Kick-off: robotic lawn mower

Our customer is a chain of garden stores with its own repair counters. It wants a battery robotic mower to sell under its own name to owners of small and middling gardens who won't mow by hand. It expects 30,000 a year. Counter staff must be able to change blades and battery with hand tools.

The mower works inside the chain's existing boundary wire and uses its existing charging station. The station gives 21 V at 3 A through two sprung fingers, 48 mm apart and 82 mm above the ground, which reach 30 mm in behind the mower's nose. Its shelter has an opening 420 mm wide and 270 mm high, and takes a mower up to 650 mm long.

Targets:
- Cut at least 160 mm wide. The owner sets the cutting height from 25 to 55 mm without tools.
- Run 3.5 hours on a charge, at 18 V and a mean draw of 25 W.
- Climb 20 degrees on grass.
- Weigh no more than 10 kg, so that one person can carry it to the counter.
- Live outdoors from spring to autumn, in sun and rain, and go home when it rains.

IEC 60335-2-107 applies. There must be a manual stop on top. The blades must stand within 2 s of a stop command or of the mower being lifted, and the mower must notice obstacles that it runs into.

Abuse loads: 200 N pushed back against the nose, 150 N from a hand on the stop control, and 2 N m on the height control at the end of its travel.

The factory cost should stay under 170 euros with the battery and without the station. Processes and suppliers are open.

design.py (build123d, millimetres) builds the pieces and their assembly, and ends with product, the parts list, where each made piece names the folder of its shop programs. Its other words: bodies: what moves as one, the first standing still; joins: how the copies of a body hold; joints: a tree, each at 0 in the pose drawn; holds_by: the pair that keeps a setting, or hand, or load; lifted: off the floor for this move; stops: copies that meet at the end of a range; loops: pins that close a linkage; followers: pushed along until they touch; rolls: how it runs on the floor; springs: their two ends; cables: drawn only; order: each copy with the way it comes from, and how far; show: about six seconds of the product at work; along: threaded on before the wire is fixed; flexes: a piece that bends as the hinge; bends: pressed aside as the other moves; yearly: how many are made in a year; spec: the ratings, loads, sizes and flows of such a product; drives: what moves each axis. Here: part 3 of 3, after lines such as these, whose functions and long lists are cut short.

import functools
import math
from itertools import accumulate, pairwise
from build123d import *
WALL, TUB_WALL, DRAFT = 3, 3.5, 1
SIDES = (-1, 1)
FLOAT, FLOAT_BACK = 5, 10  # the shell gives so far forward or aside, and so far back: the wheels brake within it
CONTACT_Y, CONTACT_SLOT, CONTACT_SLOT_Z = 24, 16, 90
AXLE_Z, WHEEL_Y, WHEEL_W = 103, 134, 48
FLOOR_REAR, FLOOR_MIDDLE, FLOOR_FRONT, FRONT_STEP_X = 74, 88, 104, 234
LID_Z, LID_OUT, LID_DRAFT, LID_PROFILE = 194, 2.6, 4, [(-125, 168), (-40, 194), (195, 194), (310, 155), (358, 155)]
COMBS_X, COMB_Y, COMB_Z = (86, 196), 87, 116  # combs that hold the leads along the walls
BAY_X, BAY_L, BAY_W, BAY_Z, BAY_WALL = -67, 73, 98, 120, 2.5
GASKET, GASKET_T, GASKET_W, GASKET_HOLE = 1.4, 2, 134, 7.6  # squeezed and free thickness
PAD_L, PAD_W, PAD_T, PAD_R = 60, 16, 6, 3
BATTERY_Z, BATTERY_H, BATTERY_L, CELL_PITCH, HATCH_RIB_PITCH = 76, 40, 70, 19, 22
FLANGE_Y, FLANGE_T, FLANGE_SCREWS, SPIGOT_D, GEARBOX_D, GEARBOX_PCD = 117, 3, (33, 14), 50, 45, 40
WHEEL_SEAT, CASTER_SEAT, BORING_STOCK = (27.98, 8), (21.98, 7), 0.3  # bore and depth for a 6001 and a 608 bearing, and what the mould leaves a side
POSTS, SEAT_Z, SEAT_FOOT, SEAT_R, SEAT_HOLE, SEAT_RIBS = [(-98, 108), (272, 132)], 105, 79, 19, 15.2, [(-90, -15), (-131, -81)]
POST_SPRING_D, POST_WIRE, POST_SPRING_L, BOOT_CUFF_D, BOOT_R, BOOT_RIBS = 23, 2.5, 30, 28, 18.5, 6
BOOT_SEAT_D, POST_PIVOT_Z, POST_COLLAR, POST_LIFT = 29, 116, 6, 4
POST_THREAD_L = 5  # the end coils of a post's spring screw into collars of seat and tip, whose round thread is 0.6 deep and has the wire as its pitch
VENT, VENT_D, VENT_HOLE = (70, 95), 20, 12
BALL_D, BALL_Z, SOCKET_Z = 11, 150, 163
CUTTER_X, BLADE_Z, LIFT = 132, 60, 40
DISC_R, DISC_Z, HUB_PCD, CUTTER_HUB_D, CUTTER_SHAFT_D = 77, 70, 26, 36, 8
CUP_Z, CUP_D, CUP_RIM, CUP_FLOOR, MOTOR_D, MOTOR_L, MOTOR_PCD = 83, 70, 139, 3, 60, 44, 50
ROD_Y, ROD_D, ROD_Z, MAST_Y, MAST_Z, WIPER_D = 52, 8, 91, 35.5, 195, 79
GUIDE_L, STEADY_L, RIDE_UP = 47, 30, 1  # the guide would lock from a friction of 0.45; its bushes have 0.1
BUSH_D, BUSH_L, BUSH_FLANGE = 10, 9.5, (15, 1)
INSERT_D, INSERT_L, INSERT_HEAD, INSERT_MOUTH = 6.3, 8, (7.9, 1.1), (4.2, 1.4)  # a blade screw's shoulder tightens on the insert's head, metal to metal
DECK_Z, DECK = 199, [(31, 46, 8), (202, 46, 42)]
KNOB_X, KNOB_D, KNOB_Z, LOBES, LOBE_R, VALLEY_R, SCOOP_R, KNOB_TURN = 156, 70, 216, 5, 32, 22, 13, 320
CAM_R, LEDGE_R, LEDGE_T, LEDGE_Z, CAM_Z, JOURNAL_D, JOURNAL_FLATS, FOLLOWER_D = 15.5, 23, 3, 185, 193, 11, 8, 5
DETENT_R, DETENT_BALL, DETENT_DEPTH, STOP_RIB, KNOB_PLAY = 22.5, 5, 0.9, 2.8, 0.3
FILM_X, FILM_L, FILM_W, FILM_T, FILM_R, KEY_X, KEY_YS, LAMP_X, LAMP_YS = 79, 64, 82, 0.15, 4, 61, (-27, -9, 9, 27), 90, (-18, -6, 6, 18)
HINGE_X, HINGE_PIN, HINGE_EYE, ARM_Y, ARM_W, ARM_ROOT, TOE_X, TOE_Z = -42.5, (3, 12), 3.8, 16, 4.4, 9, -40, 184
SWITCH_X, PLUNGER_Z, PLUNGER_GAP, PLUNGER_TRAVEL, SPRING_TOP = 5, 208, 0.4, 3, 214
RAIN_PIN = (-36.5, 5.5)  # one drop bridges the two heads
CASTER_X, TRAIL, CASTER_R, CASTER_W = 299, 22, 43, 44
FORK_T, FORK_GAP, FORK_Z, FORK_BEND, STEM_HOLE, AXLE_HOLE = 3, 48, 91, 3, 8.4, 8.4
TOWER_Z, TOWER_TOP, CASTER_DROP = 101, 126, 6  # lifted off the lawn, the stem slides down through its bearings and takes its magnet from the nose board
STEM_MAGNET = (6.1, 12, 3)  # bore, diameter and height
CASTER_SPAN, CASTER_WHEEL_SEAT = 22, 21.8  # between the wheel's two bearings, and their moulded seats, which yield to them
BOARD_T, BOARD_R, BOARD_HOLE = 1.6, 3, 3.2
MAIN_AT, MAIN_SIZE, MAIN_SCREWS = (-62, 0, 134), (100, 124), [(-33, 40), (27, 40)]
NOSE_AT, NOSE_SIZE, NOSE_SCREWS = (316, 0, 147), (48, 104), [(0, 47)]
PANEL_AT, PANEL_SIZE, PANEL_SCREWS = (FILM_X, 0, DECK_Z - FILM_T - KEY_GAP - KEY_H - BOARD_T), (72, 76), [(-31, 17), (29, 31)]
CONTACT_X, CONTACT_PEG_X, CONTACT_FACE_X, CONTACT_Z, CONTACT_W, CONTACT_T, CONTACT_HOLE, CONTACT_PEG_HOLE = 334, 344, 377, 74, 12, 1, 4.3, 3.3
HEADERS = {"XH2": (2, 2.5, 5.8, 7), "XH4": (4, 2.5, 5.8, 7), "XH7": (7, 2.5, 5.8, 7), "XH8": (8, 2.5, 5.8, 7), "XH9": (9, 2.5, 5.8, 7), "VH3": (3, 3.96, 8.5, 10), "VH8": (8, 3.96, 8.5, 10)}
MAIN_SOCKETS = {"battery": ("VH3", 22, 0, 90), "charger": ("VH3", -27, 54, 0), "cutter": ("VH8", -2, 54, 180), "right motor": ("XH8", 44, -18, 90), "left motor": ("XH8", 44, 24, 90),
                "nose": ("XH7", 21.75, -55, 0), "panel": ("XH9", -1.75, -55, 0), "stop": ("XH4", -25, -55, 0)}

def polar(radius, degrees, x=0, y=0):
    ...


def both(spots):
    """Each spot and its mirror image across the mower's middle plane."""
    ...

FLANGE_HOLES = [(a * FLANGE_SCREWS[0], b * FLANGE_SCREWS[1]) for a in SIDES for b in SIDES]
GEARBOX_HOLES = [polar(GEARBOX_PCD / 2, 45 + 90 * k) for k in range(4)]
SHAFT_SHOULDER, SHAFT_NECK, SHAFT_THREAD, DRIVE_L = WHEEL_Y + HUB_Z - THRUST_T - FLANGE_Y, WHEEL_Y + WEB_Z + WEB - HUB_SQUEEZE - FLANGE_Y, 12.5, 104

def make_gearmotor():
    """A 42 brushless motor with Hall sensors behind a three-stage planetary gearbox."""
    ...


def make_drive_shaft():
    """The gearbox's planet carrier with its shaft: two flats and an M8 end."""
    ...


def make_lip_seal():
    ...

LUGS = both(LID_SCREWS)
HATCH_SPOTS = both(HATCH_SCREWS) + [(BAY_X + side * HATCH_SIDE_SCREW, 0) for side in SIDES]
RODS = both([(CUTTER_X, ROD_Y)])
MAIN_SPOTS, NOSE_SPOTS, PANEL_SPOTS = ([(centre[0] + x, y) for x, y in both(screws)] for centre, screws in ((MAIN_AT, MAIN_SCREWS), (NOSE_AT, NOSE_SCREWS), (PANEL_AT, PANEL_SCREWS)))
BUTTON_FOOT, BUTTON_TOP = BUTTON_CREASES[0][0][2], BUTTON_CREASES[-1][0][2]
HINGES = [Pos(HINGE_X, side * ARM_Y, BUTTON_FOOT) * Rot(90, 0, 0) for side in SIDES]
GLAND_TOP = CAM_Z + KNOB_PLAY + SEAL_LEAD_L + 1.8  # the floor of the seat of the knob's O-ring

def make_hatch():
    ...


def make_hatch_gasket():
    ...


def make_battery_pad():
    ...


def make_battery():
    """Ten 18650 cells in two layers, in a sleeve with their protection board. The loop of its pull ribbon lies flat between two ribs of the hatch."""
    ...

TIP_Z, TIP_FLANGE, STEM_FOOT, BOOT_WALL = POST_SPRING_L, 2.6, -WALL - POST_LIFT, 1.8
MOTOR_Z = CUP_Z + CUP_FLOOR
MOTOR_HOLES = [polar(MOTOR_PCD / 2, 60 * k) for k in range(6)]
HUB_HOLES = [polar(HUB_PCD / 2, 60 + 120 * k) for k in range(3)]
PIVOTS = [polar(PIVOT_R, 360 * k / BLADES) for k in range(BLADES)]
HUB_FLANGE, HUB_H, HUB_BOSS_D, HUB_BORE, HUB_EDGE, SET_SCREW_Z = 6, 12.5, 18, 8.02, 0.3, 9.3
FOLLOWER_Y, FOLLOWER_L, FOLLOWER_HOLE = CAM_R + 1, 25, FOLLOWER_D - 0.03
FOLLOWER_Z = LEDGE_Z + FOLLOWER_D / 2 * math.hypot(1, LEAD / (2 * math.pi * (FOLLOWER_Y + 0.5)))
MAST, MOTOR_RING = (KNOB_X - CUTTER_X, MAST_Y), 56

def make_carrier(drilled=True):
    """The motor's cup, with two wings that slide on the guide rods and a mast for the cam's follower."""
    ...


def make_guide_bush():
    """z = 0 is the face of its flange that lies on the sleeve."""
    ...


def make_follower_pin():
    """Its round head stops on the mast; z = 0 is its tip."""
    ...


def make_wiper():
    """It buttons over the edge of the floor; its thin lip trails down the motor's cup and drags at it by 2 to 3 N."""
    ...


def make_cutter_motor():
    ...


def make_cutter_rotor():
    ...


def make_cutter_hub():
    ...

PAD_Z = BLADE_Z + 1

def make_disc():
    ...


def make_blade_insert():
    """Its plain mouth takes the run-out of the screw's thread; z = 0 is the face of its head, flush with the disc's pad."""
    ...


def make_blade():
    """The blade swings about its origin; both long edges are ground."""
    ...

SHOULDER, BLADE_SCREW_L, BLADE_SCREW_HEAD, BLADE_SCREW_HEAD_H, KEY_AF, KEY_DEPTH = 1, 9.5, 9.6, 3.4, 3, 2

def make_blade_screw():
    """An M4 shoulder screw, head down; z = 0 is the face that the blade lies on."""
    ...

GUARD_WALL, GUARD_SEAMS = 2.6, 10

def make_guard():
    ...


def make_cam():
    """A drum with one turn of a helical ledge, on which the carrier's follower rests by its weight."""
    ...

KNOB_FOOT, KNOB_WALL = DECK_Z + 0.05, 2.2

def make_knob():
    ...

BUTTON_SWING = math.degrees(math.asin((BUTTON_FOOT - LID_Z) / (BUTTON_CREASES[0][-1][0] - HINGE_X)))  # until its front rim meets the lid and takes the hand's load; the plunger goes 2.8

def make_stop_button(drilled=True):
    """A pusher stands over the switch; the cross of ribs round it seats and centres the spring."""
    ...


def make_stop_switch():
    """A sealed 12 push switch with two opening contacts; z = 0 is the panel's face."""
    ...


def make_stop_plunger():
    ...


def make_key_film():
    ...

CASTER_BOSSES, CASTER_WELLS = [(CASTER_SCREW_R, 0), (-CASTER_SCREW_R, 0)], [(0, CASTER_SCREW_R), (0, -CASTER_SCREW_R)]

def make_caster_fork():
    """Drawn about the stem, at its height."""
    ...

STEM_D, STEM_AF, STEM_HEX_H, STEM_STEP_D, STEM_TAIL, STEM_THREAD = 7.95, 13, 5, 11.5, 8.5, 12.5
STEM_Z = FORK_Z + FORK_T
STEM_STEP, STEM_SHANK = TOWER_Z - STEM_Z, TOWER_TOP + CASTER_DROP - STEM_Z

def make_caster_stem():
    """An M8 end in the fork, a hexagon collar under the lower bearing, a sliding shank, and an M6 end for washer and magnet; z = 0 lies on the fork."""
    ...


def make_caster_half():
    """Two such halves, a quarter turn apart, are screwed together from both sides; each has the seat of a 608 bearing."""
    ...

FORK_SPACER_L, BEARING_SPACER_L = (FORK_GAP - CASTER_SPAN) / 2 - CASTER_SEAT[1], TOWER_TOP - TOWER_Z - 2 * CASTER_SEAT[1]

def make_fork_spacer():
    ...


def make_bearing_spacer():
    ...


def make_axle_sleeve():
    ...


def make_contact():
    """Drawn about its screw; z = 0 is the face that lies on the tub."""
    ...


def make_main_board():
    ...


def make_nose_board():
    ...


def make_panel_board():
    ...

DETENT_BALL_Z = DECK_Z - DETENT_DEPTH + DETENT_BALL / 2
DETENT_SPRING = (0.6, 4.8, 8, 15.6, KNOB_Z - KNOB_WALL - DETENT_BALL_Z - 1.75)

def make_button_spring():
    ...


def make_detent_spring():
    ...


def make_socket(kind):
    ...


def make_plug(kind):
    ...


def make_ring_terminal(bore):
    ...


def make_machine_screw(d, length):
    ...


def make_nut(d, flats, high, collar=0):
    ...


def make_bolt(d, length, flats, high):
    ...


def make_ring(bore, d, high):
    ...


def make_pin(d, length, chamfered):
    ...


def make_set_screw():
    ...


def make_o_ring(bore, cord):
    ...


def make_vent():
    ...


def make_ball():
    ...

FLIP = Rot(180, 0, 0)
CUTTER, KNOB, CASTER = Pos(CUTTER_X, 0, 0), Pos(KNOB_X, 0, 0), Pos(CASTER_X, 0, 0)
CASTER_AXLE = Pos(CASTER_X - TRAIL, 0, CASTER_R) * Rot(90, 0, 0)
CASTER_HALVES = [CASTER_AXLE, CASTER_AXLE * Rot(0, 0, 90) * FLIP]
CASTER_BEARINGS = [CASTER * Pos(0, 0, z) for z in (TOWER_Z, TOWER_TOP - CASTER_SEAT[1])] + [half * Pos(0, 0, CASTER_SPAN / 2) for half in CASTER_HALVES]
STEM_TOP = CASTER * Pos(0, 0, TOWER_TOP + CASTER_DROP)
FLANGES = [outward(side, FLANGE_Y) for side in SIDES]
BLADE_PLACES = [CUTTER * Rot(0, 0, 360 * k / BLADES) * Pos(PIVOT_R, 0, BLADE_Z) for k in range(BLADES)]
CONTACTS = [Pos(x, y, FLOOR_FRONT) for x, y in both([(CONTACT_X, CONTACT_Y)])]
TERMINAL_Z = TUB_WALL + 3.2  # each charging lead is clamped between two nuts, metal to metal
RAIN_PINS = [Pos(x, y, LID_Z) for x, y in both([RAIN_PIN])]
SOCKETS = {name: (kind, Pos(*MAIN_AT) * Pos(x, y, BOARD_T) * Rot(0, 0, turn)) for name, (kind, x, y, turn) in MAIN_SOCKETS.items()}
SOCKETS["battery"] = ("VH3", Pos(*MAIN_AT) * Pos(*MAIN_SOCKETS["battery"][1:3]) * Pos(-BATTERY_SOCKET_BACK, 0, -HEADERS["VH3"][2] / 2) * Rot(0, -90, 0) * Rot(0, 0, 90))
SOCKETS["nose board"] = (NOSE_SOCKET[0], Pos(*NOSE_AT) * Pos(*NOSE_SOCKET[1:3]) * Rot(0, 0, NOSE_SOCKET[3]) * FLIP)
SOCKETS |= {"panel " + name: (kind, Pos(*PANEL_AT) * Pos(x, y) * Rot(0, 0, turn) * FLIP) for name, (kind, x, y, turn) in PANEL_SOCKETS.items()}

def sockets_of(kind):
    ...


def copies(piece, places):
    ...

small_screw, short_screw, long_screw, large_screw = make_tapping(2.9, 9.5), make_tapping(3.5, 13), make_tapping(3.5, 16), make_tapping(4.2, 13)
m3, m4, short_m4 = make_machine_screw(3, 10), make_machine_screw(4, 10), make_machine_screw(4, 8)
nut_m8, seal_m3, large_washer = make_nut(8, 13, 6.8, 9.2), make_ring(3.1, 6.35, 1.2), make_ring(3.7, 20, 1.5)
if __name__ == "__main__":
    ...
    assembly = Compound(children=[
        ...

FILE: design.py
        *copies(make_gearmotor(), FLANGES),  # Gearmotor
        *copies(make_drive_shaft(), [f * Rot(0, 0, -90) for f in FLANGES]),  # Gearmotor shaft
        *copies(make_ring(17.3, 28, 8), FLANGES),  # Wheel bearing outer
        *copies(make_ring(12, 17.1, 8), FLANGES),  # Wheel bearing inner
        *copies(make_lip_seal(), [f * Pos(0, 0, 9) for f in FLANGES]),  # Lip seal
        *copies(make_o_ring(SPIGOT_D, 1.5), [f * Pos(0, 0, -0.95) for f in FLANGES]),  # Flange O-ring
        *copies(seal_m3, [f * Pos(x, y, FLANGE_T) for f in FLANGES for x, y in GEARBOX_HOLES]),  # Gearbox screw seal
        *copies(m3, [f * Pos(x, y, FLANGE_T + 1.2) for f in FLANGES for x, y in GEARBOX_HOLES]),  # Gearbox screw
        *copies(large_screw, [f * Pos(x, y, FLANGE_T) for f in FLANGES for x, y in FLANGE_HOLES]),  # Flange screw
        CASTER * make_caster_fork(),  # Caster fork-1
        CASTER * Pos(0, 0, STEM_Z) * make_caster_stem(),  # Caster stem-1
        CASTER * Pos(0, 0, FORK_Z) * FLIP * make_nut(8, 13, 4),  # Fork nut-1
        CASTER * Pos(0, 0, TOWER_Z + CASTER_SEAT[1]) * make_bearing_spacer(),  # Bearing spacer-1
        *copies(make_ring(12.7, 22, 7), CASTER_BEARINGS),  # Caster bearing outer
        *copies(make_ring(8, 12.5, 7), CASTER_BEARINGS),  # Caster bearing inner
        STEM_TOP * make_ring(6.4, 12, 1.6),  # Stem washer-1
        STEM_TOP * Pos(0, 0, 1.6) * make_ring(*STEM_MAGNET),  # Stem magnet-1
        STEM_TOP * Pos(0, 0, 1.6 + STEM_MAGNET[2]) * make_nut(6, 10, 5.2, 7),  # Stem nut-1
        *copies(make_caster_half(), CASTER_HALVES),  # Caster half
        *copies(short_screw, [h * Pos(x, y, 3) for h in CASTER_HALVES for x, y in CASTER_WELLS]),  # Caster screw
        CASTER_AXLE * Pos(0, 0, -CASTER_SPAN / 2) * make_axle_sleeve(),  # Axle sleeve-1
        *copies(make_fork_spacer(), [h * Pos(0, 0, FORK_GAP / 2 - FORK_SPACER_L) for h in CASTER_HALVES]),  # Fork spacer
        CASTER_AXLE * Pos(0, 0, FORK_GAP / 2 + FORK_T) * make_bolt(8, 65, 13, 5.3),  # Axle bolt-1
        CASTER_AXLE * FLIP * Pos(0, 0, FORK_GAP / 2 + FORK_T) * nut_m8,  # Axle nut-1
        CUTTER * make_carrier(),  # Motor carrier-1
        CUTTER * make_wiper(),  # Wiper-1
        *copies(make_pin(ROD_D, 100, 0.8), [Pos(x, y, ROD_Z) for x, y in RODS]),  # Guide rod
        Pos(KNOB_X, FOLLOWER_Y, FOLLOWER_Z) * Rot(-90, 0, 0) * make_follower_pin(),  # Follower pin-1
        *copies(make_guide_bush(), [CUTTER * Pos(0, ROD_Y, CUP_RIM - 3 + BUSH_FLANGE[1]) * FLIP, CUTTER * Pos(0, ROD_Y, CUP_RIM - 3 + GUIDE_L)]),  # Guide bush
        CUTTER * Pos(0, 0, MOTOR_Z - 0.57) * make_o_ring(MOTOR_RING, 1.5),  # Motor O-ring-1
        CUTTER * make_cutter_motor(),  # Cutter motor-1
        CUTTER * make_cutter_rotor(),  # Cutter rotor-1
        *copies(m4, [CUTTER * Pos(x, y, CUP_Z) * FLIP for x, y in MOTOR_HOLES[::2]]),  # Motor screw
        CUTTER * make_guard(),  # Guard-1
        *copies(make_machine_screw(4, 12), [CUTTER * Pos(x, y, CUP_Z - GUARD_WALL) * FLIP for x, y in MOTOR_HOLES[1::2]]),  # Guard screw
        CUTTER * Pos(0, 0, DISC_Z) * make_cutter_hub(),  # Cutter hub-1
        CUTTER * Pos(-CUTTER_SHAFT_D / 2 - 4.5, 0, DISC_Z + SET_SCREW_Z) * Rot(0, -90, 0) * make_set_screw(),  # Set screw-1
        CUTTER * make_disc(),  # Blade disc-1
        *copies(short_m4, [CUTTER * Pos(x, y, DISC_Z - 3) * FLIP for x, y in HUB_HOLES]),  # Disc screw
        CUTTER * Pos(0, 0, DISC_Z - 4) * make_ring(4.3, 12, 1),  # End washer-1
        CUTTER * Pos(0, 0, DISC_Z - 4) * FLIP * short_m4,  # End screw-1
        *copies(make_blade(), BLADE_PLACES),  # Blade
        *copies(make_blade_screw(), BLADE_PLACES),  # Blade screw
        *copies(make_blade_insert(), [CUTTER * Pos(x, y, PAD_Z) for x, y in PIVOTS]),  # Blade insert
        KNOB * make_knob(),  # Knob-1
        KNOB * make_cam(),  # Height cam-1
        KNOB * Pos(0, 0, CAM_Z - 5.5) * FLIP * large_screw,  # Knob screw-1
        KNOB * Pos(0, 0, GLAND_TOP - 0.9) * make_o_ring(JOURNAL_D, 1.5),  # Knob O-ring-1
        KNOB * Pos(DETENT_R, 0, DETENT_BALL_Z) * make_ball(),  # Detent ball-1
        KNOB * Pos(DETENT_R, 0, KNOB_Z - KNOB_WALL - DETENT_SPRING[4]) * make_detent_spring(),  # Detent spring-1
        make_stop_button(),  # Stop button-1
        *copies(make_pin(*HINGE_PIN, 0.3), [hinge * Pos(0, 0, -HINGE_PIN[1] / 2) for hinge in HINGES]),  # Hinge pin
        Pos(SWITCH_X, 0, LID_Z) * make_button_spring(),  # Button spring-1
        Pos(SWITCH_X, 0, LID_Z - 0.6) * make_o_ring(12, 1.5),  # Switch O-ring-1
        Pos(SWITCH_X, 0, LID_Z) * make_stop_switch(),  # Stop switch-1
        Pos(SWITCH_X, 0, LID_Z) * make_stop_plunger(),  # Stop plunger-1
        Pos(SWITCH_X, 0, LID_Z - WALL) * FLIP * make_nut(12, 15, 2.5),  # Switch nut-1
        Pos(FILM_X, 0, DECK_Z - FILM_T) * make_key_film(),  # Key film-1
        Pos(*VENT, LID_Z) * make_vent(),  # Vent-1
        *copies(seal_m3, RAIN_PINS),  # Rain pin seal
        *copies(m3, [p * Pos(0, 0, 1.2) for p in RAIN_PINS]),  # Rain pin
        *copies(make_ring_terminal(3), [p * Pos(0, 0, -WALL) * Rot(0, 0, 60 * side) * FLIP for p, side in zip(RAIN_PINS, SIDES)]),  # Rain terminal
        *copies(make_nut(3, 5.5, 2.4, 4), [p * Pos(0, 0, -WALL - 0.8) * FLIP for p in RAIN_PINS]),  # Rain nut
        *copies(make_o_ring(4, 1.5), [c * Pos(0, 0, 0.57) for c in CONTACTS]),  # Contact O-ring
        *copies(make_contact(), CONTACTS),  # Charging contact
        *copies(make_ring(4.1, 7, 1), [c * Pos(0, 0, -CONTACT_T - 1) for c in CONTACTS]),  # Contact screw seal
        *copies(make_machine_screw(4, 16), [c * Pos(0, 0, -CONTACT_T - 1) * FLIP for c in CONTACTS]),  # Contact screw
        *copies(make_nut(4, 7, 3.2), [c * Pos(0, 0, TUB_WALL) for c in CONTACTS]),  # Contact nut
        *copies(make_ring_terminal(4), [c * Pos(0, 0, TERMINAL_Z) * Rot(0, 0, 180 - 25 * side) for c, side in zip(CONTACTS, SIDES)]),  # Contact terminal
        *copies(make_nut(4, 7, 3.2, 5), [c * Pos(0, 0, TERMINAL_Z + 0.8) for c in CONTACTS]),  # Terminal nut
        Pos(BAY_X, 0, BATTERY_Z) * make_battery(),  # Battery-1
        *copies(make_battery_pad(), [Pos(BAY_X, side * 2 * CELL_PITCH, BAY_Z - PAD_T) for side in SIDES]),  # Battery pad
        make_hatch(),  # Battery hatch-1
        Pos(BAY_X, 0, FLOOR_REAR - GASKET) * make_hatch_gasket(),  # Hatch gasket-1
        *copies(short_screw, [Pos(x, y, FLOOR_REAR - GASKET - 2.6) * FLIP for x, y in HATCH_SPOTS]),  # Hatch screw
        Pos(*MAIN_AT) * make_main_board(),  # Main board-1
        Pos(*NOSE_AT) * make_nose_board(),  # Nose board-1
        Pos(*PANEL_AT) * make_panel_board(),  # Panel board-1
        *copies(small_screw, [Pos(x, y, MAIN_AT[2] + BOARD_T) for x, y in MAIN_SPOTS] + [Pos(x, y, NOSE_AT[2] + BOARD_T) for x, y in NOSE_SPOTS]),  # Board screw
        *copies(small_screw, [Pos(x, y, PANEL_AT[2]) * FLIP for x, y in PANEL_SPOTS]),  # Panel screw
        *copies(make_socket("XH2"), sockets_of("XH2")),  # Socket XH2
        *copies(make_socket("XH4"), sockets_of("XH4")),  # Socket XH4
        *copies(make_socket("XH7"), sockets_of("XH7")),  # Socket XH7
        *copies(make_socket("XH8"), sockets_of("XH8")),  # Socket XH8
        *copies(make_socket("XH9"), sockets_of("XH9")),  # Socket XH9
        *copies(make_socket("VH3"), sockets_of("VH3")),  # Socket VH3
        *copies(make_socket("VH8"), sockets_of("VH8")),  # Socket VH8
        *copies(make_plug("XH2"), sockets_of("XH2")),  # Plug XH2
        *copies(make_plug("XH4"), sockets_of("XH4")),  # Plug XH4
        *copies(make_plug("XH7"), sockets_of("XH7")),  # Plug XH7
        *copies(make_plug("XH8"), sockets_of("XH8")),  # Plug XH8
        *copies(make_plug("XH9"), sockets_of("XH9")),  # Plug XH9
        *copies(make_plug("VH3"), sockets_of("VH3")),  # Plug VH3
        *copies(make_plug("VH8"), sockets_of("VH8")),  # Plug VH8
    ])


# ---------------------------------------------------------------- the product
BLACK, ORANGE = "#2b2b2d plastic", "#ff8f2e plastic"
UP, DOWN = [0, 0, 1], [0, 0, -1]


def made(material, finish, **more):
    return {"material": material, "finish": finish, **more}


def bought(name, **more):
    return {"bought": name, **more}


def thread(male, d, pitch, start, end):
    return {"male": male, "d": d, "pitch": pitch, "from": list(start), "to": list(end)}


def each(name, *numbers):
    """Copies of a piece: the first so many, or those from one number to another."""
    return [f"{name}-{k}" for k in range(numbers[0] if len(numbers) > 1 else 1, numbers[-1] + 1)]


def one(*names, copy=1):
    return [f"{name}-{copy}" for name in names]


def put(names, way=None, travel=30, **more):
    return {"put": [names] if isinstance(names, str) else names, **({"from": way, "travel": travel} if way else {}), **more}


def group(name, *steps):
    return {"group": name, "steps": list(steps)}


def socket_copy(name, part="Socket"):
    kind = SOCKETS[name][0]
    return f"{part} {kind}-{[n for n, (k, _) in SOCKETS.items() if k == kind].index(name) + 1}"


def at_plug(name, way):
    """Where a lead leaves (way 1) or enters (way -1) its plug."""
    kind, place = SOCKETS[name]
    return ["chassis", list((place * Pos(0, 0, HEADERS[kind][3] + 3)).position), list(Plane(place).z_dir * way)]


def via(x, y, z, *way, on="chassis"):
    return [on, [x, y, z], list(way)]


def in_combs(side, above):
    return [via(x, side * COMB_Y, COMB_Z + above, -1, 0, 0) for x in COMBS_X[::-1]]


def lead(d, colour, *through):
    return {"d": d, "finish": colour + " rubber", "through": list(through)}


def pair(d, colours, *through, stacked=False):
    """Two leads side by side, or also one above the other."""
    return [lead(d, colour, *([on, [x, y + side * d / 2, z + stacked * side * d / 2], way] for on, (x, y, z), way in through)) for side, colour in zip(SIDES, colours)]


GEARMOTOR = "brushless gear motor 45 mm with Hall sensors, 18 V 20 W, 100:1, 35 rpm"
CUTTER_MOTOR = "brushless motor 60 mm with Hall sensors, 18 V 50 W, 2900 rpm"
STOP_SWITCH = "push switch 12 mm IP67, two opening contacts, 24 V 2 A"
PIECES = {
    "Shell": made("PP", BLACK), "Top cover": made("ASA", ORANGE), "Lid": made("ASA", BLACK),
    "Tub": made("PP-GF30", BLACK, threads=[thread(False, POST_SPRING_D, POST_WIRE, (x, y, SEAT_Z + POST_THREAD_L), (x, y, SEAT_Z)) for x, y in both(POSTS)]),
    "Battery hatch": made("PP-GF30", BLACK), "Hatch gasket": made("foam", "black rubber"), "Battery pad": made("foam", "black rubber"), "Nose weight": made("mild steel S235", "black paint"),
    "Wheel": made("PP-GF30", ORANGE), "Tread": made("TPE", "#2a2a28 rubber"), "Hub cap": made("ASA", BLACK), "Drive flange": made("PA6-GF30", BLACK), "Thrust washer": made("stainless steel 304", "stainless steel"),
    "Post spring": made("stainless steel 304", "stainless steel"), "Post boot": made("rubber EPDM", "black rubber"), "Post socket": made("TPU", "black rubber"),
    "Post tip": made("acetal (POM)", BLACK, threads=[thread(False, POST_SPRING_D, POST_WIRE, (0, 0, TIP_Z - POST_THREAD_L), (0, 0, TIP_Z))]),
    "Caster fork": made("steel DC01", "black paint"), "Caster half": made("PP", "#1c1c1e plastic"),
    "Caster stem": made("stainless steel 304", "stainless steel", threads=[thread(True, 8, 1.25, (0, 0, -STEM_TAIL), (0, 0, -1.25)), thread(True, 6, 1, (0, 0, STEM_SHANK + STEM_THREAD), (0, 0, STEM_SHANK + 1))]),
    "Fork spacer": made("aluminium 6061-T6", "aluminium"), "Bearing spacer": made("aluminium 6061-T6", "aluminium"), "Axle sleeve": made("aluminium 6061-T6", "aluminium"),
    "Motor carrier": made("PA6-GF30", BLACK), "Wiper": made("rubber EPDM", "black rubber"), "Guard": made("PP", "#1c1c1e plastic"), "Blade disc": made("PA6-GF30", BLACK),
    "Cutter hub": made("aluminium 6061-T6", "aluminium"), "Blade": made("stainless steel 420", "stainless steel"),
    "Blade screw": made("cold-heading steel C10C", "zinc steel", threads=[thread(True, 4, 0.7, (0, 0, BLADE_SCREW_L), (0, 0, SHOULDER + 1))]),
    "Knob": made("ASA", ORANGE), "Height cam": made("acetal (POM)", "white plastic"), "Detent spring": made("stainless steel 304", "stainless steel"),
    "Stop button": made("ASA", "#d8122e plastic"), "Button spring": made("stainless steel 304", "stainless steel"), "Key film": made("PET", "dark grey clear", flexible=True),
    "Charging contact": made("phosphor bronze", "nickel"), "Main board": made("FR4", "green plastic"), "Nose board": made("FR4", "green plastic"), "Panel board": made("FR4", "green plastic")}
for piece, entry in PIECES.items():
    entry["folder"] = piece.lower().replace(" ", "_")
# The machine screws of motors, guard, hub, disc and blades and the fork's nut come with a locking patch on their thread.
PIECES |= {name: bought(size) for size, names in {
    "TAPPING 4.2x13": ("Lid screw", "Socket screw", "Flange screw", "Knob screw"), "TAPPING 3.5x16": ("Cover screw",), "TAPPING 3.5x13": ("Caster screw", "Hatch screw", "Post screw", "Weight screw"),
    "TAPPING 2.9x9.5": ("Board screw", "Panel screw"), "ISO7045 M3x10": ("Gearbox screw",), "ISO7045 M4x10": ("Motor screw",), "ISO7045 M4x16": ("Contact screw",),
    "ISO7045 M4x12": ("Guard screw",), "ISO7045 M4x8": ("Disc screw", "End screw"), "ISO4026 M4x5": ("Set screw",), "ISO4017 M8x65": ("Axle bolt",),
    "ISO7040 M8": ("Wheel nut", "Axle nut"), "ISO4035 M8": ("Fork nut",), "ISO7040 M6": ("Stem nut",), "ISO10511 M4": ("Terminal nut",), "ISO4032 M4": ("Contact nut",), "ISO10511 M3": ("Rain nut",),
    "ISO7089 M6": ("Stem washer",), "BALL 5": ("Detent ball",), "MAGNET 10x5": ("Magnet",),
    "BEARING 6001": ("Wheel bearing outer", "Wheel bearing inner"), "ORING 12x1.5": ("Switch O-ring",), "ORING 56x1.5": ("Motor O-ring",), "ORING 4x1.5": ("Contact O-ring",),
    "ORING 50x1.5": ("Flange O-ring",), "ORING 11x1.5": ("Knob O-ring",)}.items() for name in names}
PIECES |= {
    "Gearmotor": bought(GEARMOTOR, material="steel", finish="zinc steel", grams=560, threads=[thread(False, 3, 0.5, (x, y, 0), (x, y, -8)) for x, y in GEARBOX_HOLES]),
    "Gearmotor shaft": bought(GEARMOTOR, material="steel", finish="steel", grams=90, threads=[thread(True, 8, 1.25, (0, 0, SHAFT_NECK + SHAFT_THREAD), (0, 0, SHAFT_NECK))]),
    "Cutter motor": bought(CUTTER_MOTOR, material="steel", finish="aluminium", grams=340, threads=[thread(False, 4, 0.7, (x, y, MOTOR_Z), (x, y, MOTOR_Z + 8)) for x, y in MOTOR_HOLES]),
    "Cutter rotor": bought(CUTTER_MOTOR, material="steel", finish="steel", grams=110, threads=[thread(False, 4, 0.7, (0, 0, DISC_Z - 3), (0, 0, DISC_Z + 6))]),
    **{f"Caster bearing {ring}": bought("sealed ball bearing 608-2RS", material="steel", finish="steel", grams=grams) for ring, grams in (("outer", 8), ("inner", 4))},
    **{name: bought(f"bonded seal {size}, steel with NBR lip", material="steel", finish="zinc steel", grams=0.2) for name, size in (("Gearbox screw seal", "M3"), ("Rain pin seal", "M3"), ("Contact screw seal", "M4"))},
    **{name: bought(size, finish="stainless steel") for name, size in (("Rain pin", "ISO7045 M3x10"), ("Guide rod", "ISO2338 8x100"), ("Hinge pin", "ISO2338 3x12"))},
    **{name: bought(f"large washer {size}", material="steel", finish="zinc steel", grams=grams) for name, size, grams in (("Post washer", "3.7 x 20 x 1.5", 3.5), ("Weight washer", "3.7 x 20 x 1.5", 3.5),
       ("Wheel washer", "8.4 x 24 x 2, ISO 7093", 6.2), ("End washer", "4.3 x 12 x 1, ISO 7093", 0.8))},
    "Stem magnet": bought("ring magnet 12 x 6.1 x 3, neodymium, nickel-plated", material="steel", finish="nickel", grams=1.9),
    "Follower pin": bought("grooved pin with round head 5 x 25, ISO 8746", material="steel", finish="steel", grams=4.9),
    "Guide bush": bought("flanged plain bearing 8 x 10 x 9.5, steel-backed PTFE, ISO 3547", material="PTFE", finish="tin", grams=2.5),
    "Blade insert": bought("headed heat-set insert M4 x 8, knurled, counterbored", material="brass C360", finish="brass", grams=1.4, threads=[thread(False, 4, 0.7, (0, 0, INSERT_MOUTH[1]), (0, 0, INSERT_L))]),
    "Lid seal": bought("closed-cell silicone sponge cord 5", material="foam", finish="light grey rubber", grams=7),
    "Vent": bought("self-adhesive membrane vent 20, IP67", material="PET", finish="black plastic", grams=0.2),
    "Lip seal": bought("radial shaft seal 12 x 22 x 5", material="rubber NBR", finish="black rubber", grams=3),
    "Battery": bought("lithium-ion battery 18 V (20 V max) 5 Ah, ten 18650 cells, with protection board, thermistor, fuse and pull ribbon", material="PVC", finish="blue plastic", grams=540),
    "Stop switch": bought(STOP_SWITCH, material="PA6", finish="black plastic", grams=7, threads=[thread(True, 12, 0.75, (0, 0, -11), (0, 0, 0))]), "Stop plunger": bought(STOP_SWITCH, material="PA6", finish="red plastic", grams=1),
    "Switch nut": bought("panel nut M12 x 0.75", material="brass C360", finish="nickel", grams=2, threads=[thread(False, 12, 0.75, (0, 0, 0), (0, 0, 2.5))]),
    "Contact terminal": bought("ring terminal M4", material="copper", finish="tin", grams=1), "Rain terminal": bought("ring terminal M3", material="copper", finish="tin", grams=0.6)}
for kind, (ways, _, _, _) in HEADERS.items():
    PIECES |= {f"{part} {kind}": bought(f"JST {kind[:2]} {word}, {ways} ways, {3 if kind[0] == 'X' else 10} A", material="PA6", finish="white plastic", grams=ways * 0.2) for part, word in (("Socket", "header"), ("Plug", "keyed plug"))}


def drive_steps(k, side):
    out, back = [0, side, 0], [0, -side, 0]
    return [group(f"drive {k}", put(f"Drive flange-{k}"), put(one("Wheel bearing outer", "Wheel bearing inner", copy=k), back, 20), put(one("Gearmotor", "Gearmotor shaft", copy=k), back, 75),
                  put(each("Gearbox screw seal", 4 * k - 3, 4 * k), out, 25), put(each("Gearbox screw", 4 * k - 3, 4 * k), out, 25), put(f"Lip seal-{k}", out, 65), put(f"Flange O-ring-{k}", back, 110)),
            put(f"@drive {k}", out, 120), put(each("Flange screw", 4 * k - 3, 4 * k), out, 25)]


def wheel_steps(k, side):
    out = [0, side, 0]
    return [group(f"wheel {k}", put(f"Wheel-{k}"), put(f"Tread-{k}", in_place="poured")), put(f"Thrust washer-{k}", out, 50), put(f"@wheel {k}", out, 70), put(f"Wheel washer-{k}", out), put(f"Wheel nut-{k}", out), put(f"Hub cap-{k}", out)]


def plugs(*names):
    return [socket_copy(name, "Plug") for name in names]


BOARD_OF = {name: "Main board-1" if name in MAIN_SOCKETS else "Nose board-1" if name == "nose board" else "Panel board-1" for name in SOCKETS}
ON_TOP = [name for name in MAIN_SOCKETS if name != "battery"]
LEFT, RIGHT = [0, 1, 0], [0, -1, 0]
LEANS = [math.degrees(math.asin(travel / (BALL_Z - POST_PIVOT_Z))) for travel in (-FLOAT_BACK, FLOAT)]

product = {
    "name": "Robotic lawn mower",
    "yearly": 30000,
    "pieces": PIECES,
    "bodies": {
        "chassis": ["Tub-1"],
        "shell": one("Shell", "Top cover") + each("Magnet", 2) + each("Cover screw", 8) + each("Post socket", 4) + each("Socket screw", 4),
        **{f"post {k}": one("Post tip", "Post washer", "Post screw", copy=k) for k in (1, 2, 3, 4)},
        **{name: one("Wheel", "Tread", "Hub cap", "Thrust washer", "Wheel washer", "Wheel nut", "Gearmotor shaft", "Wheel bearing inner", copy=k) for k, name in ((1, "right wheel"), (2, "left wheel"))},
        "caster races": one("Bearing spacer") + each("Caster bearing inner", 2),
        "caster fork": one("Caster fork", "Caster stem", "Fork nut", "Stem washer", "Stem magnet", "Stem nut", "Axle sleeve", "Axle bolt", "Axle nut") + each("Fork spacer", 2) + each("Caster bearing inner", 3, 4),
        "caster wheel": each("Caster half", 2) + each("Caster screw", 4) + each("Caster bearing outer", 3, 4),
        "carrier": one("Motor carrier", "Follower pin", "Motor O-ring", "Cutter motor", "Guard") + each("Guide bush", 2) + each("Motor screw", 3) + each("Guard screw", 3),
        "cutter": one("Cutter rotor", "Cutter hub", "Set screw", "Blade disc", "End washer", "End screw") + each("Disc screw", 3) + each("Blade screw", 3) + each("Blade insert", 3),
        **{f"blade {k}": [f"Blade-{k}"] for k in (1, 2, 3)},
        "knob": one("Knob", "Height cam", "Knob screw", "Detent spring"),
        "detent": ["Detent ball-1"],
        "stop button": one("Stop button"),
        "plunger": one("Stop plunger")},
    "joins": [
        *[[f"{a}-{k}", f"{b}-{k}", how] for k in (1, 2) for a, b, how in (("Tread", "Wheel", "overmould"), ("Hub cap", "Wheel", "snap"), ("Wheel bearing outer", "Drive flange", "press"),
                                                                        ("Lip seal", "Drive flange", "press"), ("Wheel bearing inner", "Gearmotor shaft", "press"))],
        *[[f"Caster bearing outer-{k}", "Tub-1", "press"] for k in (1, 2)], *[[f"Caster bearing outer-{k + 2}", f"Caster half-{k}", "press"] for k in (1, 2)],
        *[[pin, "Lid-1", "press"] for pin in each("Guide rod", 2) + each("Hinge pin", 2)], *[[bush, "Motor carrier-1", "press"] for bush in each("Guide bush", 2)],
        *[[insert, "Blade disc-1", "press"] for insert in each("Blade insert", 3)],
        *[[f"Post boot-{k}", f"Post tip-{k}", "press"] for k in (1, 2, 3, 4)], *[[name, "Tub-1", "press"] for name in each("Post boot", 4)],
        *[[magnet, "Shell-1", "press"] for magnet in each("Magnet", 2)], ["Wiper-1", "Tub-1", "snap"], ["Vent-1", "Lid-1", "glue"], ["Follower pin-1", "Motor carrier-1", "press"], ["Key film-1", "Lid-1", "glue"], *[[pad, "Battery-1", "glue"] for pad in each("Battery pad", 2)],
        *[[socket_copy(name), board, "solder"] for name, board in BOARD_OF.items()], *[[socket_copy(name, "Plug"), socket_copy(name), "press"] for name in SOCKETS]],
    "joints": [
        *[{"name": name, "type": "hinge", "on": "chassis", "moves": name, "at": [0, side * WHEEL_Y, AXLE_Z], "axis": LEFT} for name, side in (("right wheel", -1), ("left wheel", 1))],
        {"name": "caster swivel", "type": "hinge", "on": "chassis", "moves": "caster races", "at": [CASTER_X, 0, TOWER_Z], "axis": UP, "holds_by": "load"},
        {"name": "caster drop", "type": "slide", "on": "caster races", "moves": "caster fork", "at": [CASTER_X, 0, TOWER_Z], "axis": UP, "range": [-CASTER_DROP, 0], "holds_by": "load", "lifted": True},
        {"name": "caster wheel", "type": "hinge", "on": "caster fork", "moves": "caster wheel", "at": [CASTER_X - TRAIL, 0, CASTER_R], "axis": LEFT},
        {"name": "height knob", "type": "hinge", "on": "chassis", "moves": "knob", "at": [KNOB_X, 0, DECK_Z], "axis": UP, "range": [0, KNOB_TURN], "holds_by": ["Detent ball-1", "Lid-1"]},
        {"name": "detent", "type": "slide", "on": "knob", "moves": "detent", "at": [KNOB_X + DETENT_R, 0, DETENT_BALL_Z], "axis": UP, "range": [0, DETENT_DEPTH]},
        {"name": "cutting height", "type": "slide", "on": "chassis", "moves": "carrier", "at": [CUTTER_X, 0, CUP_RIM], "axis": UP, "range": [-LIFT, RIDE_UP]},
        {"name": "cutter", "type": "hinge", "on": "carrier", "moves": "cutter", "at": [CUTTER_X, 0, DISC_Z], "axis": UP},
        *[{"name": f"blade {k}", "type": "hinge", "on": "cutter", "moves": f"blade {k}", "at": list(place.position), "axis": UP, "holds_by": "load"} for k, place in enumerate(BLADE_PLACES, 1)],
        {"name": "stop", "type": "hinge", "on": "chassis", "moves": "stop button", "at": [HINGE_X, 0, BUTTON_FOOT], "axis": LEFT, "range": [0, BUTTON_SWING]},
        {"name": "plunger", "type": "slide", "on": "chassis", "moves": "plunger", "at": [SWITCH_X, 0, LID_Z], "axis": DOWN, "range": [0, PLUNGER_TRAVEL]},
        *[{"name": f"post {k}", "type": "hinge", "on": "chassis", "moves": f"post {k}", "at": [x, y, POST_PIVOT_Z], "axis": LEFT, "range": LEANS, "flexes": f"Post boot-{k}"} for k, (x, y) in enumerate(both(POSTS), 1)],
        {"name": "shell", "type": "ball", "on": "post 1", "moves": "shell", "at": [*both(POSTS)[0], BALL_Z], "axis": UP, "range": [LEANS[0], -LEANS[0]]}],
    "loops": [{"between": ["shell", f"post {k}"], "type": "ball", "at": [x, y, BALL_Z], "axis": UP} for k, (x, y) in enumerate(both(POSTS)[1:], 2)],

    "stops": [{"joint": joint, "at": end, "between": pair} for joint, ends, pair in (("height knob", (0, KNOB_TURN), ["Knob-1", "Lid-1"]), ("post 1", LEANS, ["Shell-1", "Lid-1"]),
              ("stop", (0, BUTTON_SWING), ["Stop button-1", "Lid-1"]), ("cutting height", (-LIFT,), ["Motor carrier-1", "Tub-1"]), ("cutting height", (RIDE_UP,), ["Guide bush-2", "Lid-1"]),
              ("caster drop", (0,), ["Caster stem-1", "Caster bearing inner-1"]), ("caster drop", (-CASTER_DROP,), ["Stem washer-1", "Caster bearing inner-2"])) for end in ends],
    "followers": [{"joint": "cutting height", "between": ["Follower pin-1", "Height cam-1"], "toward": -1}, {"joint": "detent", "between": ["Detent ball-1", "Lid-1"], "toward": -1},
                  {"joint": "plunger", "between": ["Stop plunger-1", "Stop button-1"], "toward": -1}],
    "springs": [*[{"copy": f"Post spring-{k}", "from": ["chassis", [x, y, SEAT_Z]], "to": [f"post {k}", [x, y, SEAT_Z + TIP_Z]]} for k, (x, y) in enumerate(both(POSTS), 1)],
                {"copy": "Button spring-1", "from": ["chassis", [SWITCH_X, 0, LID_Z]], "to": ["stop button", [SWITCH_X, 0, SPRING_TOP]]},
                {"copy": "Detent spring-1", "from": ["knob", [KNOB_X + DETENT_R, 0, KNOB_Z - KNOB_WALL]], "to": ["detent", [KNOB_X + DETENT_R, 0, KNOB_Z - KNOB_WALL - DETENT_SPRING[4]]]}],
    "bends": [["Wiper-1", "Motor carrier-1"]],
    "rolls": {"along": [1, 0, 0], "wheels": [["right wheel", "Tread-1"], ["left wheel", "Tread-2"], ["caster wheel", *each("Caster half", 2)]]},
    # 20 W at 3500 rpm through 100:1 at 65% gives 3.5 N m; the driver's 2.5 A limit gives 7. The cutter's motor has 0.16 N m and is run at 0.13 (2.4 A); its driver's 5 A limit gives 0.28.
    # The wheels start on a ramp of 0.8 s, on which the nose weight keeps the caster down on a slope of 22 degrees. The cutter turns clockwise from above, which tightens its end screw.
    "drives": [*[{"joint": name, "by": one("Gearmotor", "Gearmotor shaft", copy=k), "rated": 3.5, "peak": 7, "speed": 210} for k, name in ((1, "right wheel"), (2, "left wheel"))],
               {"joint": "cutter", "by": one("Cutter motor", "Cutter rotor"), "rated": 0.13, "peak": 0.28, "speed": 17400}],
    # Rails: battery 18 V (21 V full), 10 A fuse, with a third lead for its thermistor. A MOSFET passes it to the three motor drivers only while the stop latch is set. Dock: 21 V 3 A through a diode to the battery.
    # 3.3 V 1 A for controller and sensors from a step-down converter, which the power key or the dock starts and the controller keeps on; switched off, the mower draws 25 microamperes and the charge diode's leak.
    # Wheel motors: one MCT8316Z each, a three-core lead for the phases (2.5 A) and a five-core one for the Hall sensors. Cutter motor: the third MCT8316Z, 5 A peak, the same leads with a loop for the lift.
    # Stop switch, four-core lead: one contact clears the latch, as does the watchdog; all three drivers then brake, the cutter's with three MOSFETs beside it, and lose their supply 3 s later. Only the start key sets it again. The other contact is read.
    # Nose board: two boundary coils, the shell's knock and lift sensor and the caster's drop sensor, a four- and a three-core lead. Tail lift sensor, tilt sensor and buzzer: on the main board.
    # Panel board: keys, lamps and the rain pins, a four- and a five-core lead. The leads of stop switch, panel and cutter are 270 to 310 long, so that the lid can be lifted clear with them plugged in.
    "cables": [
        *pair(2.5, ("black", "red"), via(-43, CELL_PITCH, BATTERY_Z + BATTERY_H - 2, 0, 0, 1), via(-54, 22, 127.5, -1, 0.2, 0), via(-88, 24, 128, -1, 0, 0), via(-100, 12, 128, 0, -1, 0), via(-88, 0, 129, 1, 0, 0),
              at_plug("battery", -1), stacked=True),
        lead(1.2, "white", via(-43, -CELL_PITCH, BATTERY_Z + BATTERY_H - 2, 0, 0, 1), via(-54, -22, 127.5, -1, -0.2, 0), via(-88, -26, 128, -1, 0, 0), via(-99, -15, 128, 0, 1, 0), via(-88, -4, 129, 1, 0, 0), at_plug("battery", -1)),
        *[core for name, side in (("right motor", -1), ("left motor", 1))
          for core in pair(3, ("black", "light grey"), via(9, side * 22, AXLE_Z + 19, 0, 0, 1), via(9, side * 22, 146, 0, 0, 1), via(-4.5, MAIN_SOCKETS[name][2], 159.5, -1, 0, 0), at_plug(name, -1))],
        *pair(3.4, ("black", "light grey"), via(CUTTER_X - 18, 0, MOTOR_Z + MOTOR_L, 0, 0, 1, on="carrier"), via(CUTTER_X - 18, 0, CUP_RIM + 6, 0, 0, 1, on="carrier"), via(88, 40, 166, -1, 0.6, -0.2),
              via(50, 62, 124, -1, 0.1, 0), via(16, 58, 160, -1, 0, 0.7), via(-44, 54, 168, -1, 0, 0), at_plug("cutter", -1)),
        *pair(1.8, ("black", "light grey"), at_plug("nose board", 1), via(290, -42, 124, -1, -0.6, 0), *in_combs(-1, 1.2), via(30, -80, 142, -1, 0.3, 0.7), via(-22, -62, 159, -1, 0.3, 0), at_plug("nose", -1)),
        *pair(2, ("black", "light grey"), at_plug("panel main", 1), via(86, 12, 158, -1, 0.8, -0.6), via(62, 18, 128, -0.6, -0.4, -1), via(48, -20, 113, -0.2, -1, 0), via(42, -58, 128, -0.4, -0.4, 1), via(8, -54, 168, -1, 0, 0.2),
              via(-48, -54, 168, -1, 0, 0), at_plug("panel", -1)),
        lead(2.5, "yellow", via(SWITCH_X, 0, LID_Z - 22, 0, 0, -1), via(22, -3, 152, 1, -0.2, -0.4), via(60, -10, 142, 1, -0.3, 0), via(74, -27, 142, 0, -1, 0), via(56, -42, 148, -1, 0, 0.3), via(0, -40, 172, -1, 0, 0),
             via(-52, -42, 170, -1, -0.1, -0.2), via(-78, -50, 161, -1, -0.6, -0.6), at_plug("stop", -1)),
        lead(2, "red", via(*polar(12, 155, CONTACT_X, CONTACT_Y), FLOOR_FRONT + TERMINAL_Z + 1.7, *polar(1, 155), 0), *in_combs(1, 3.2), via(30, 84, 142, -1, -0.1, 0.6), via(-30, 72, 160, -1, -0.2, 0), via(-76, 62, 162, -1, -0.4, 0), at_plug("charger", -1)),
        lead(2, "black", via(*polar(12, 205, CONTACT_X, -CONTACT_Y), FLOOR_FRONT + TERMINAL_Z + 1.7, *polar(1, 205), 0), via(294, -37, 114, -1, 0, 0), via(276, 0, 118, 0, 1, 0), via(264, 58, 120, -1, 0.7, 0), *in_combs(1, 1.1), via(30, 80, 140, -1, -0.1, 0.6),
             via(-30, 68, 158, -1, -0.2, 0), via(-76, 60, 159.5, -1, -0.3, 0), at_plug("charger", -1)),
        *[lead(1.2, "blue", via(*polar(11, 60 * side, RAIN_PIN[0], side * RAIN_PIN[1]), LID_Z - WALL - 1.7, *polar(1, 60 * side), 0), via(-5, side * 32, 182, 1, 0, -0.2), via(38, side * 8, 168, 1, -side * 0.8, 0), at_plug("panel rain", -1)) for side in SIDES]],
    "order": [
        put("Tub-1"), put(one("Caster bearing outer", "Caster bearing inner"), DOWN), put("Bearing spacer-1", UP, 40), put(one("Caster bearing outer", "Caster bearing inner", copy=2), UP), put("Wiper-1", UP, 60),
        put(each("Contact O-ring", 2), DOWN), put(each("Charging contact", 2), DOWN), put(each("Contact nut", 2), UP, 40), put(each("Contact screw seal", 2), DOWN),
        put(each("Contact screw", 2), DOWN), put(each("Contact terminal", 2), UP, 40), put(each("Terminal nut", 2), UP, 40),
        put("Nose weight-1", UP, 50), put(each("Weight washer", 2), UP), put(each("Weight screw", 2), UP),
        *drive_steps(1, -1), *drive_steps(2, 1),
        group("caster wheel", put("Caster half-1"), put("Caster half-2", LEFT), put(each("Caster screw", 2), RIGHT, 40), put(each("Caster screw", 3, 4), LEFT, 40),
              put(one("Caster bearing outer", "Caster bearing inner", copy=3), RIGHT, 20), put("Axle sleeve-1", LEFT, 40), put(one("Caster bearing outer", "Caster bearing inner", copy=4), LEFT, 20),
              put("Fork spacer-1", RIGHT, 10), put("Fork spacer-2", LEFT, 10)),
        group("caster", put("Caster fork-1"), put("Caster stem-1", UP, 15), put("Fork nut-1", DOWN, 60), put("@caster wheel", DOWN, 60), put("Axle bolt-1", RIGHT, 65), put("Axle nut-1", LEFT, 15)),
        put("@caster", DOWN, 70), put("Stem washer-1", UP), put("Stem magnet-1", UP), put("Stem nut-1", UP),
        group("main board", put("Main board-1"), put([socket_copy(name) for name in ON_TOP], UP, 15), put(socket_copy("battery"), DOWN, 15)), put("@main board", UP),
        group("nose board", put("Nose board-1"), put(socket_copy("nose board"), DOWN, 15), put(plugs("nose board"), DOWN, 15)), put("@nose board", UP),
        put(each("Board screw", 6), UP), put(plugs(*ON_TOP), UP, 20), put("Lid seal-1", UP),
        group("panel board", put("Panel board-1"), put([socket_copy("panel main"), socket_copy("panel rain")], DOWN, 15)),
        group("knob", put("Knob-1"), put("Detent spring-1", DOWN), put("Detent ball-1", DOWN, 15)),
        group("carrier", put("Motor carrier-1"), put("Guide bush-1", DOWN, 15), put("Guide bush-2", UP, 15), put("Motor O-ring-1", UP, 120), put(one("Cutter motor", "Cutter rotor"), UP, 140),
              put("Follower pin-1", LEFT), put(each("Motor screw", 3), DOWN), put("Cutter hub-1", DOWN), put("Set screw-1", [-1, 0, 0], 40)),
        group("lid", put("Lid-1"), put(["Switch O-ring-1", "Vent-1", *each("Rain pin seal", 2)], UP, 15), put(one("Stop switch", "Stop plunger"), UP, 40), put("Switch nut-1", DOWN, 60), put(each("Rain pin", 2), UP), put(each("Rain terminal", 2), DOWN, 60), put(each("Rain nut", 2), DOWN, 60),
              put("Button spring-1", UP), put("Stop button-1", UP, 50), put("Hinge pin-1", RIGHT, 20), put("Hinge pin-2", LEFT, 20),
              put("@panel board", DOWN, 60), put(each("Panel screw", 4), DOWN, 65), put(plugs("panel main", "panel rain"), DOWN, 60), put("Key film-1", UP, 10),
              put("@knob", UP), put("Knob O-ring-1", DOWN, 60), put("Height cam-1", DOWN, 60), put("Knob screw-1", DOWN, 70),
              # The carrier comes up ahead of the cam and is hooked back over its ledge; the rods then go up through its sleeves.
              {"put": ["@carrier"], "path": [[19, 0, -3], [0, 0, -110]]}, put(each("Guide rod", 2), DOWN, 110)),
        put("@lid", UP, 90), put(each("Lid screw", len(LUGS)), UP),
        put("Guard-1", DOWN), put(each("Guard screw", 3), DOWN, 45),
        group("disc", put("Blade disc-1"), put(each("Blade insert", 3), DOWN, 15), put(each("Blade", 3), DOWN, 10), put(each("Blade screw", 3), DOWN, 15)), put("@disc", DOWN), put(each("Disc screw", 3), DOWN),
        put("End washer-1", DOWN), put("End screw-1", DOWN),
        group("battery", put("Battery-1"), put(each("Battery pad", 2), UP, 10)), {"put": plugs("battery"), "path": [[-14, 0, 0], [0, 0, -65]]}, put("@battery", DOWN, 55),
        group("hatch", put("Battery hatch-1"), put("Hatch gasket-1", UP, 10)), put("@hatch", DOWN, 15), put(each("Hatch screw", len(HATCH_SPOTS)), DOWN, 20),
        # Each spring is screwed into its seat and the tip onto the spring; the boot is then pulled over the tip.
        put(each("Post spring", 4), UP, 45), put(each("Post tip", 4), UP, 50), put(each("Post boot", 4), UP, 55), put(each("Post washer", 4), DOWN), put(each("Post screw", 4), DOWN, 40),
        group("shell", put("Shell-1"), put("Magnet-1", UP, 60), put("Top cover-1", UP, 70), put(each("Cover screw", 8), DOWN, 170), put(each("Post socket", 4), DOWN, 120), put(each("Socket screw", 4), DOWN, 130), put("Magnet-2", DOWN, 100)),
        put("@shell", UP, 190), *wheel_steps(1, -1), *wheel_steps(2, 1)],
    "show": [{"move": {"height knob": 200}, "seconds": 1.2}, {"move": {"roll": 500, "cutter": -2160}, "seconds": 2.2, "steady": True}, {"move": {"post 1": LEANS[0]}, "seconds": 0.3},
             {"move": {"post 1": 0, "roll": 300, "cutter": -3600, "caster swivel": 180}, "seconds": 1.2}, {"move": {"stop": BUTTON_SWING}, "seconds": 0.4}, {"move": {"stop": 0, "height knob": 0}, "seconds": 0.9}],
    "spec": {"size": [570, 375, 230], "grams": 8200, "volts": 18, "watts": 25, "run_hours": 3.5,
             "loads": [*({"joint": name, "newton_metres": torque} for name, torque in (("right wheel", 7), ("left wheel", 7), ("height knob", 2))),
                       {"on": "Stop button-1", "newtons": 150, "way": DOWN, "at": [-5, 0, BUTTON_TOP]}, {"on": "Shell-1", "newtons": 200, "way": [-1, 0, 0], "at": [402, 0, 95]}]},
}
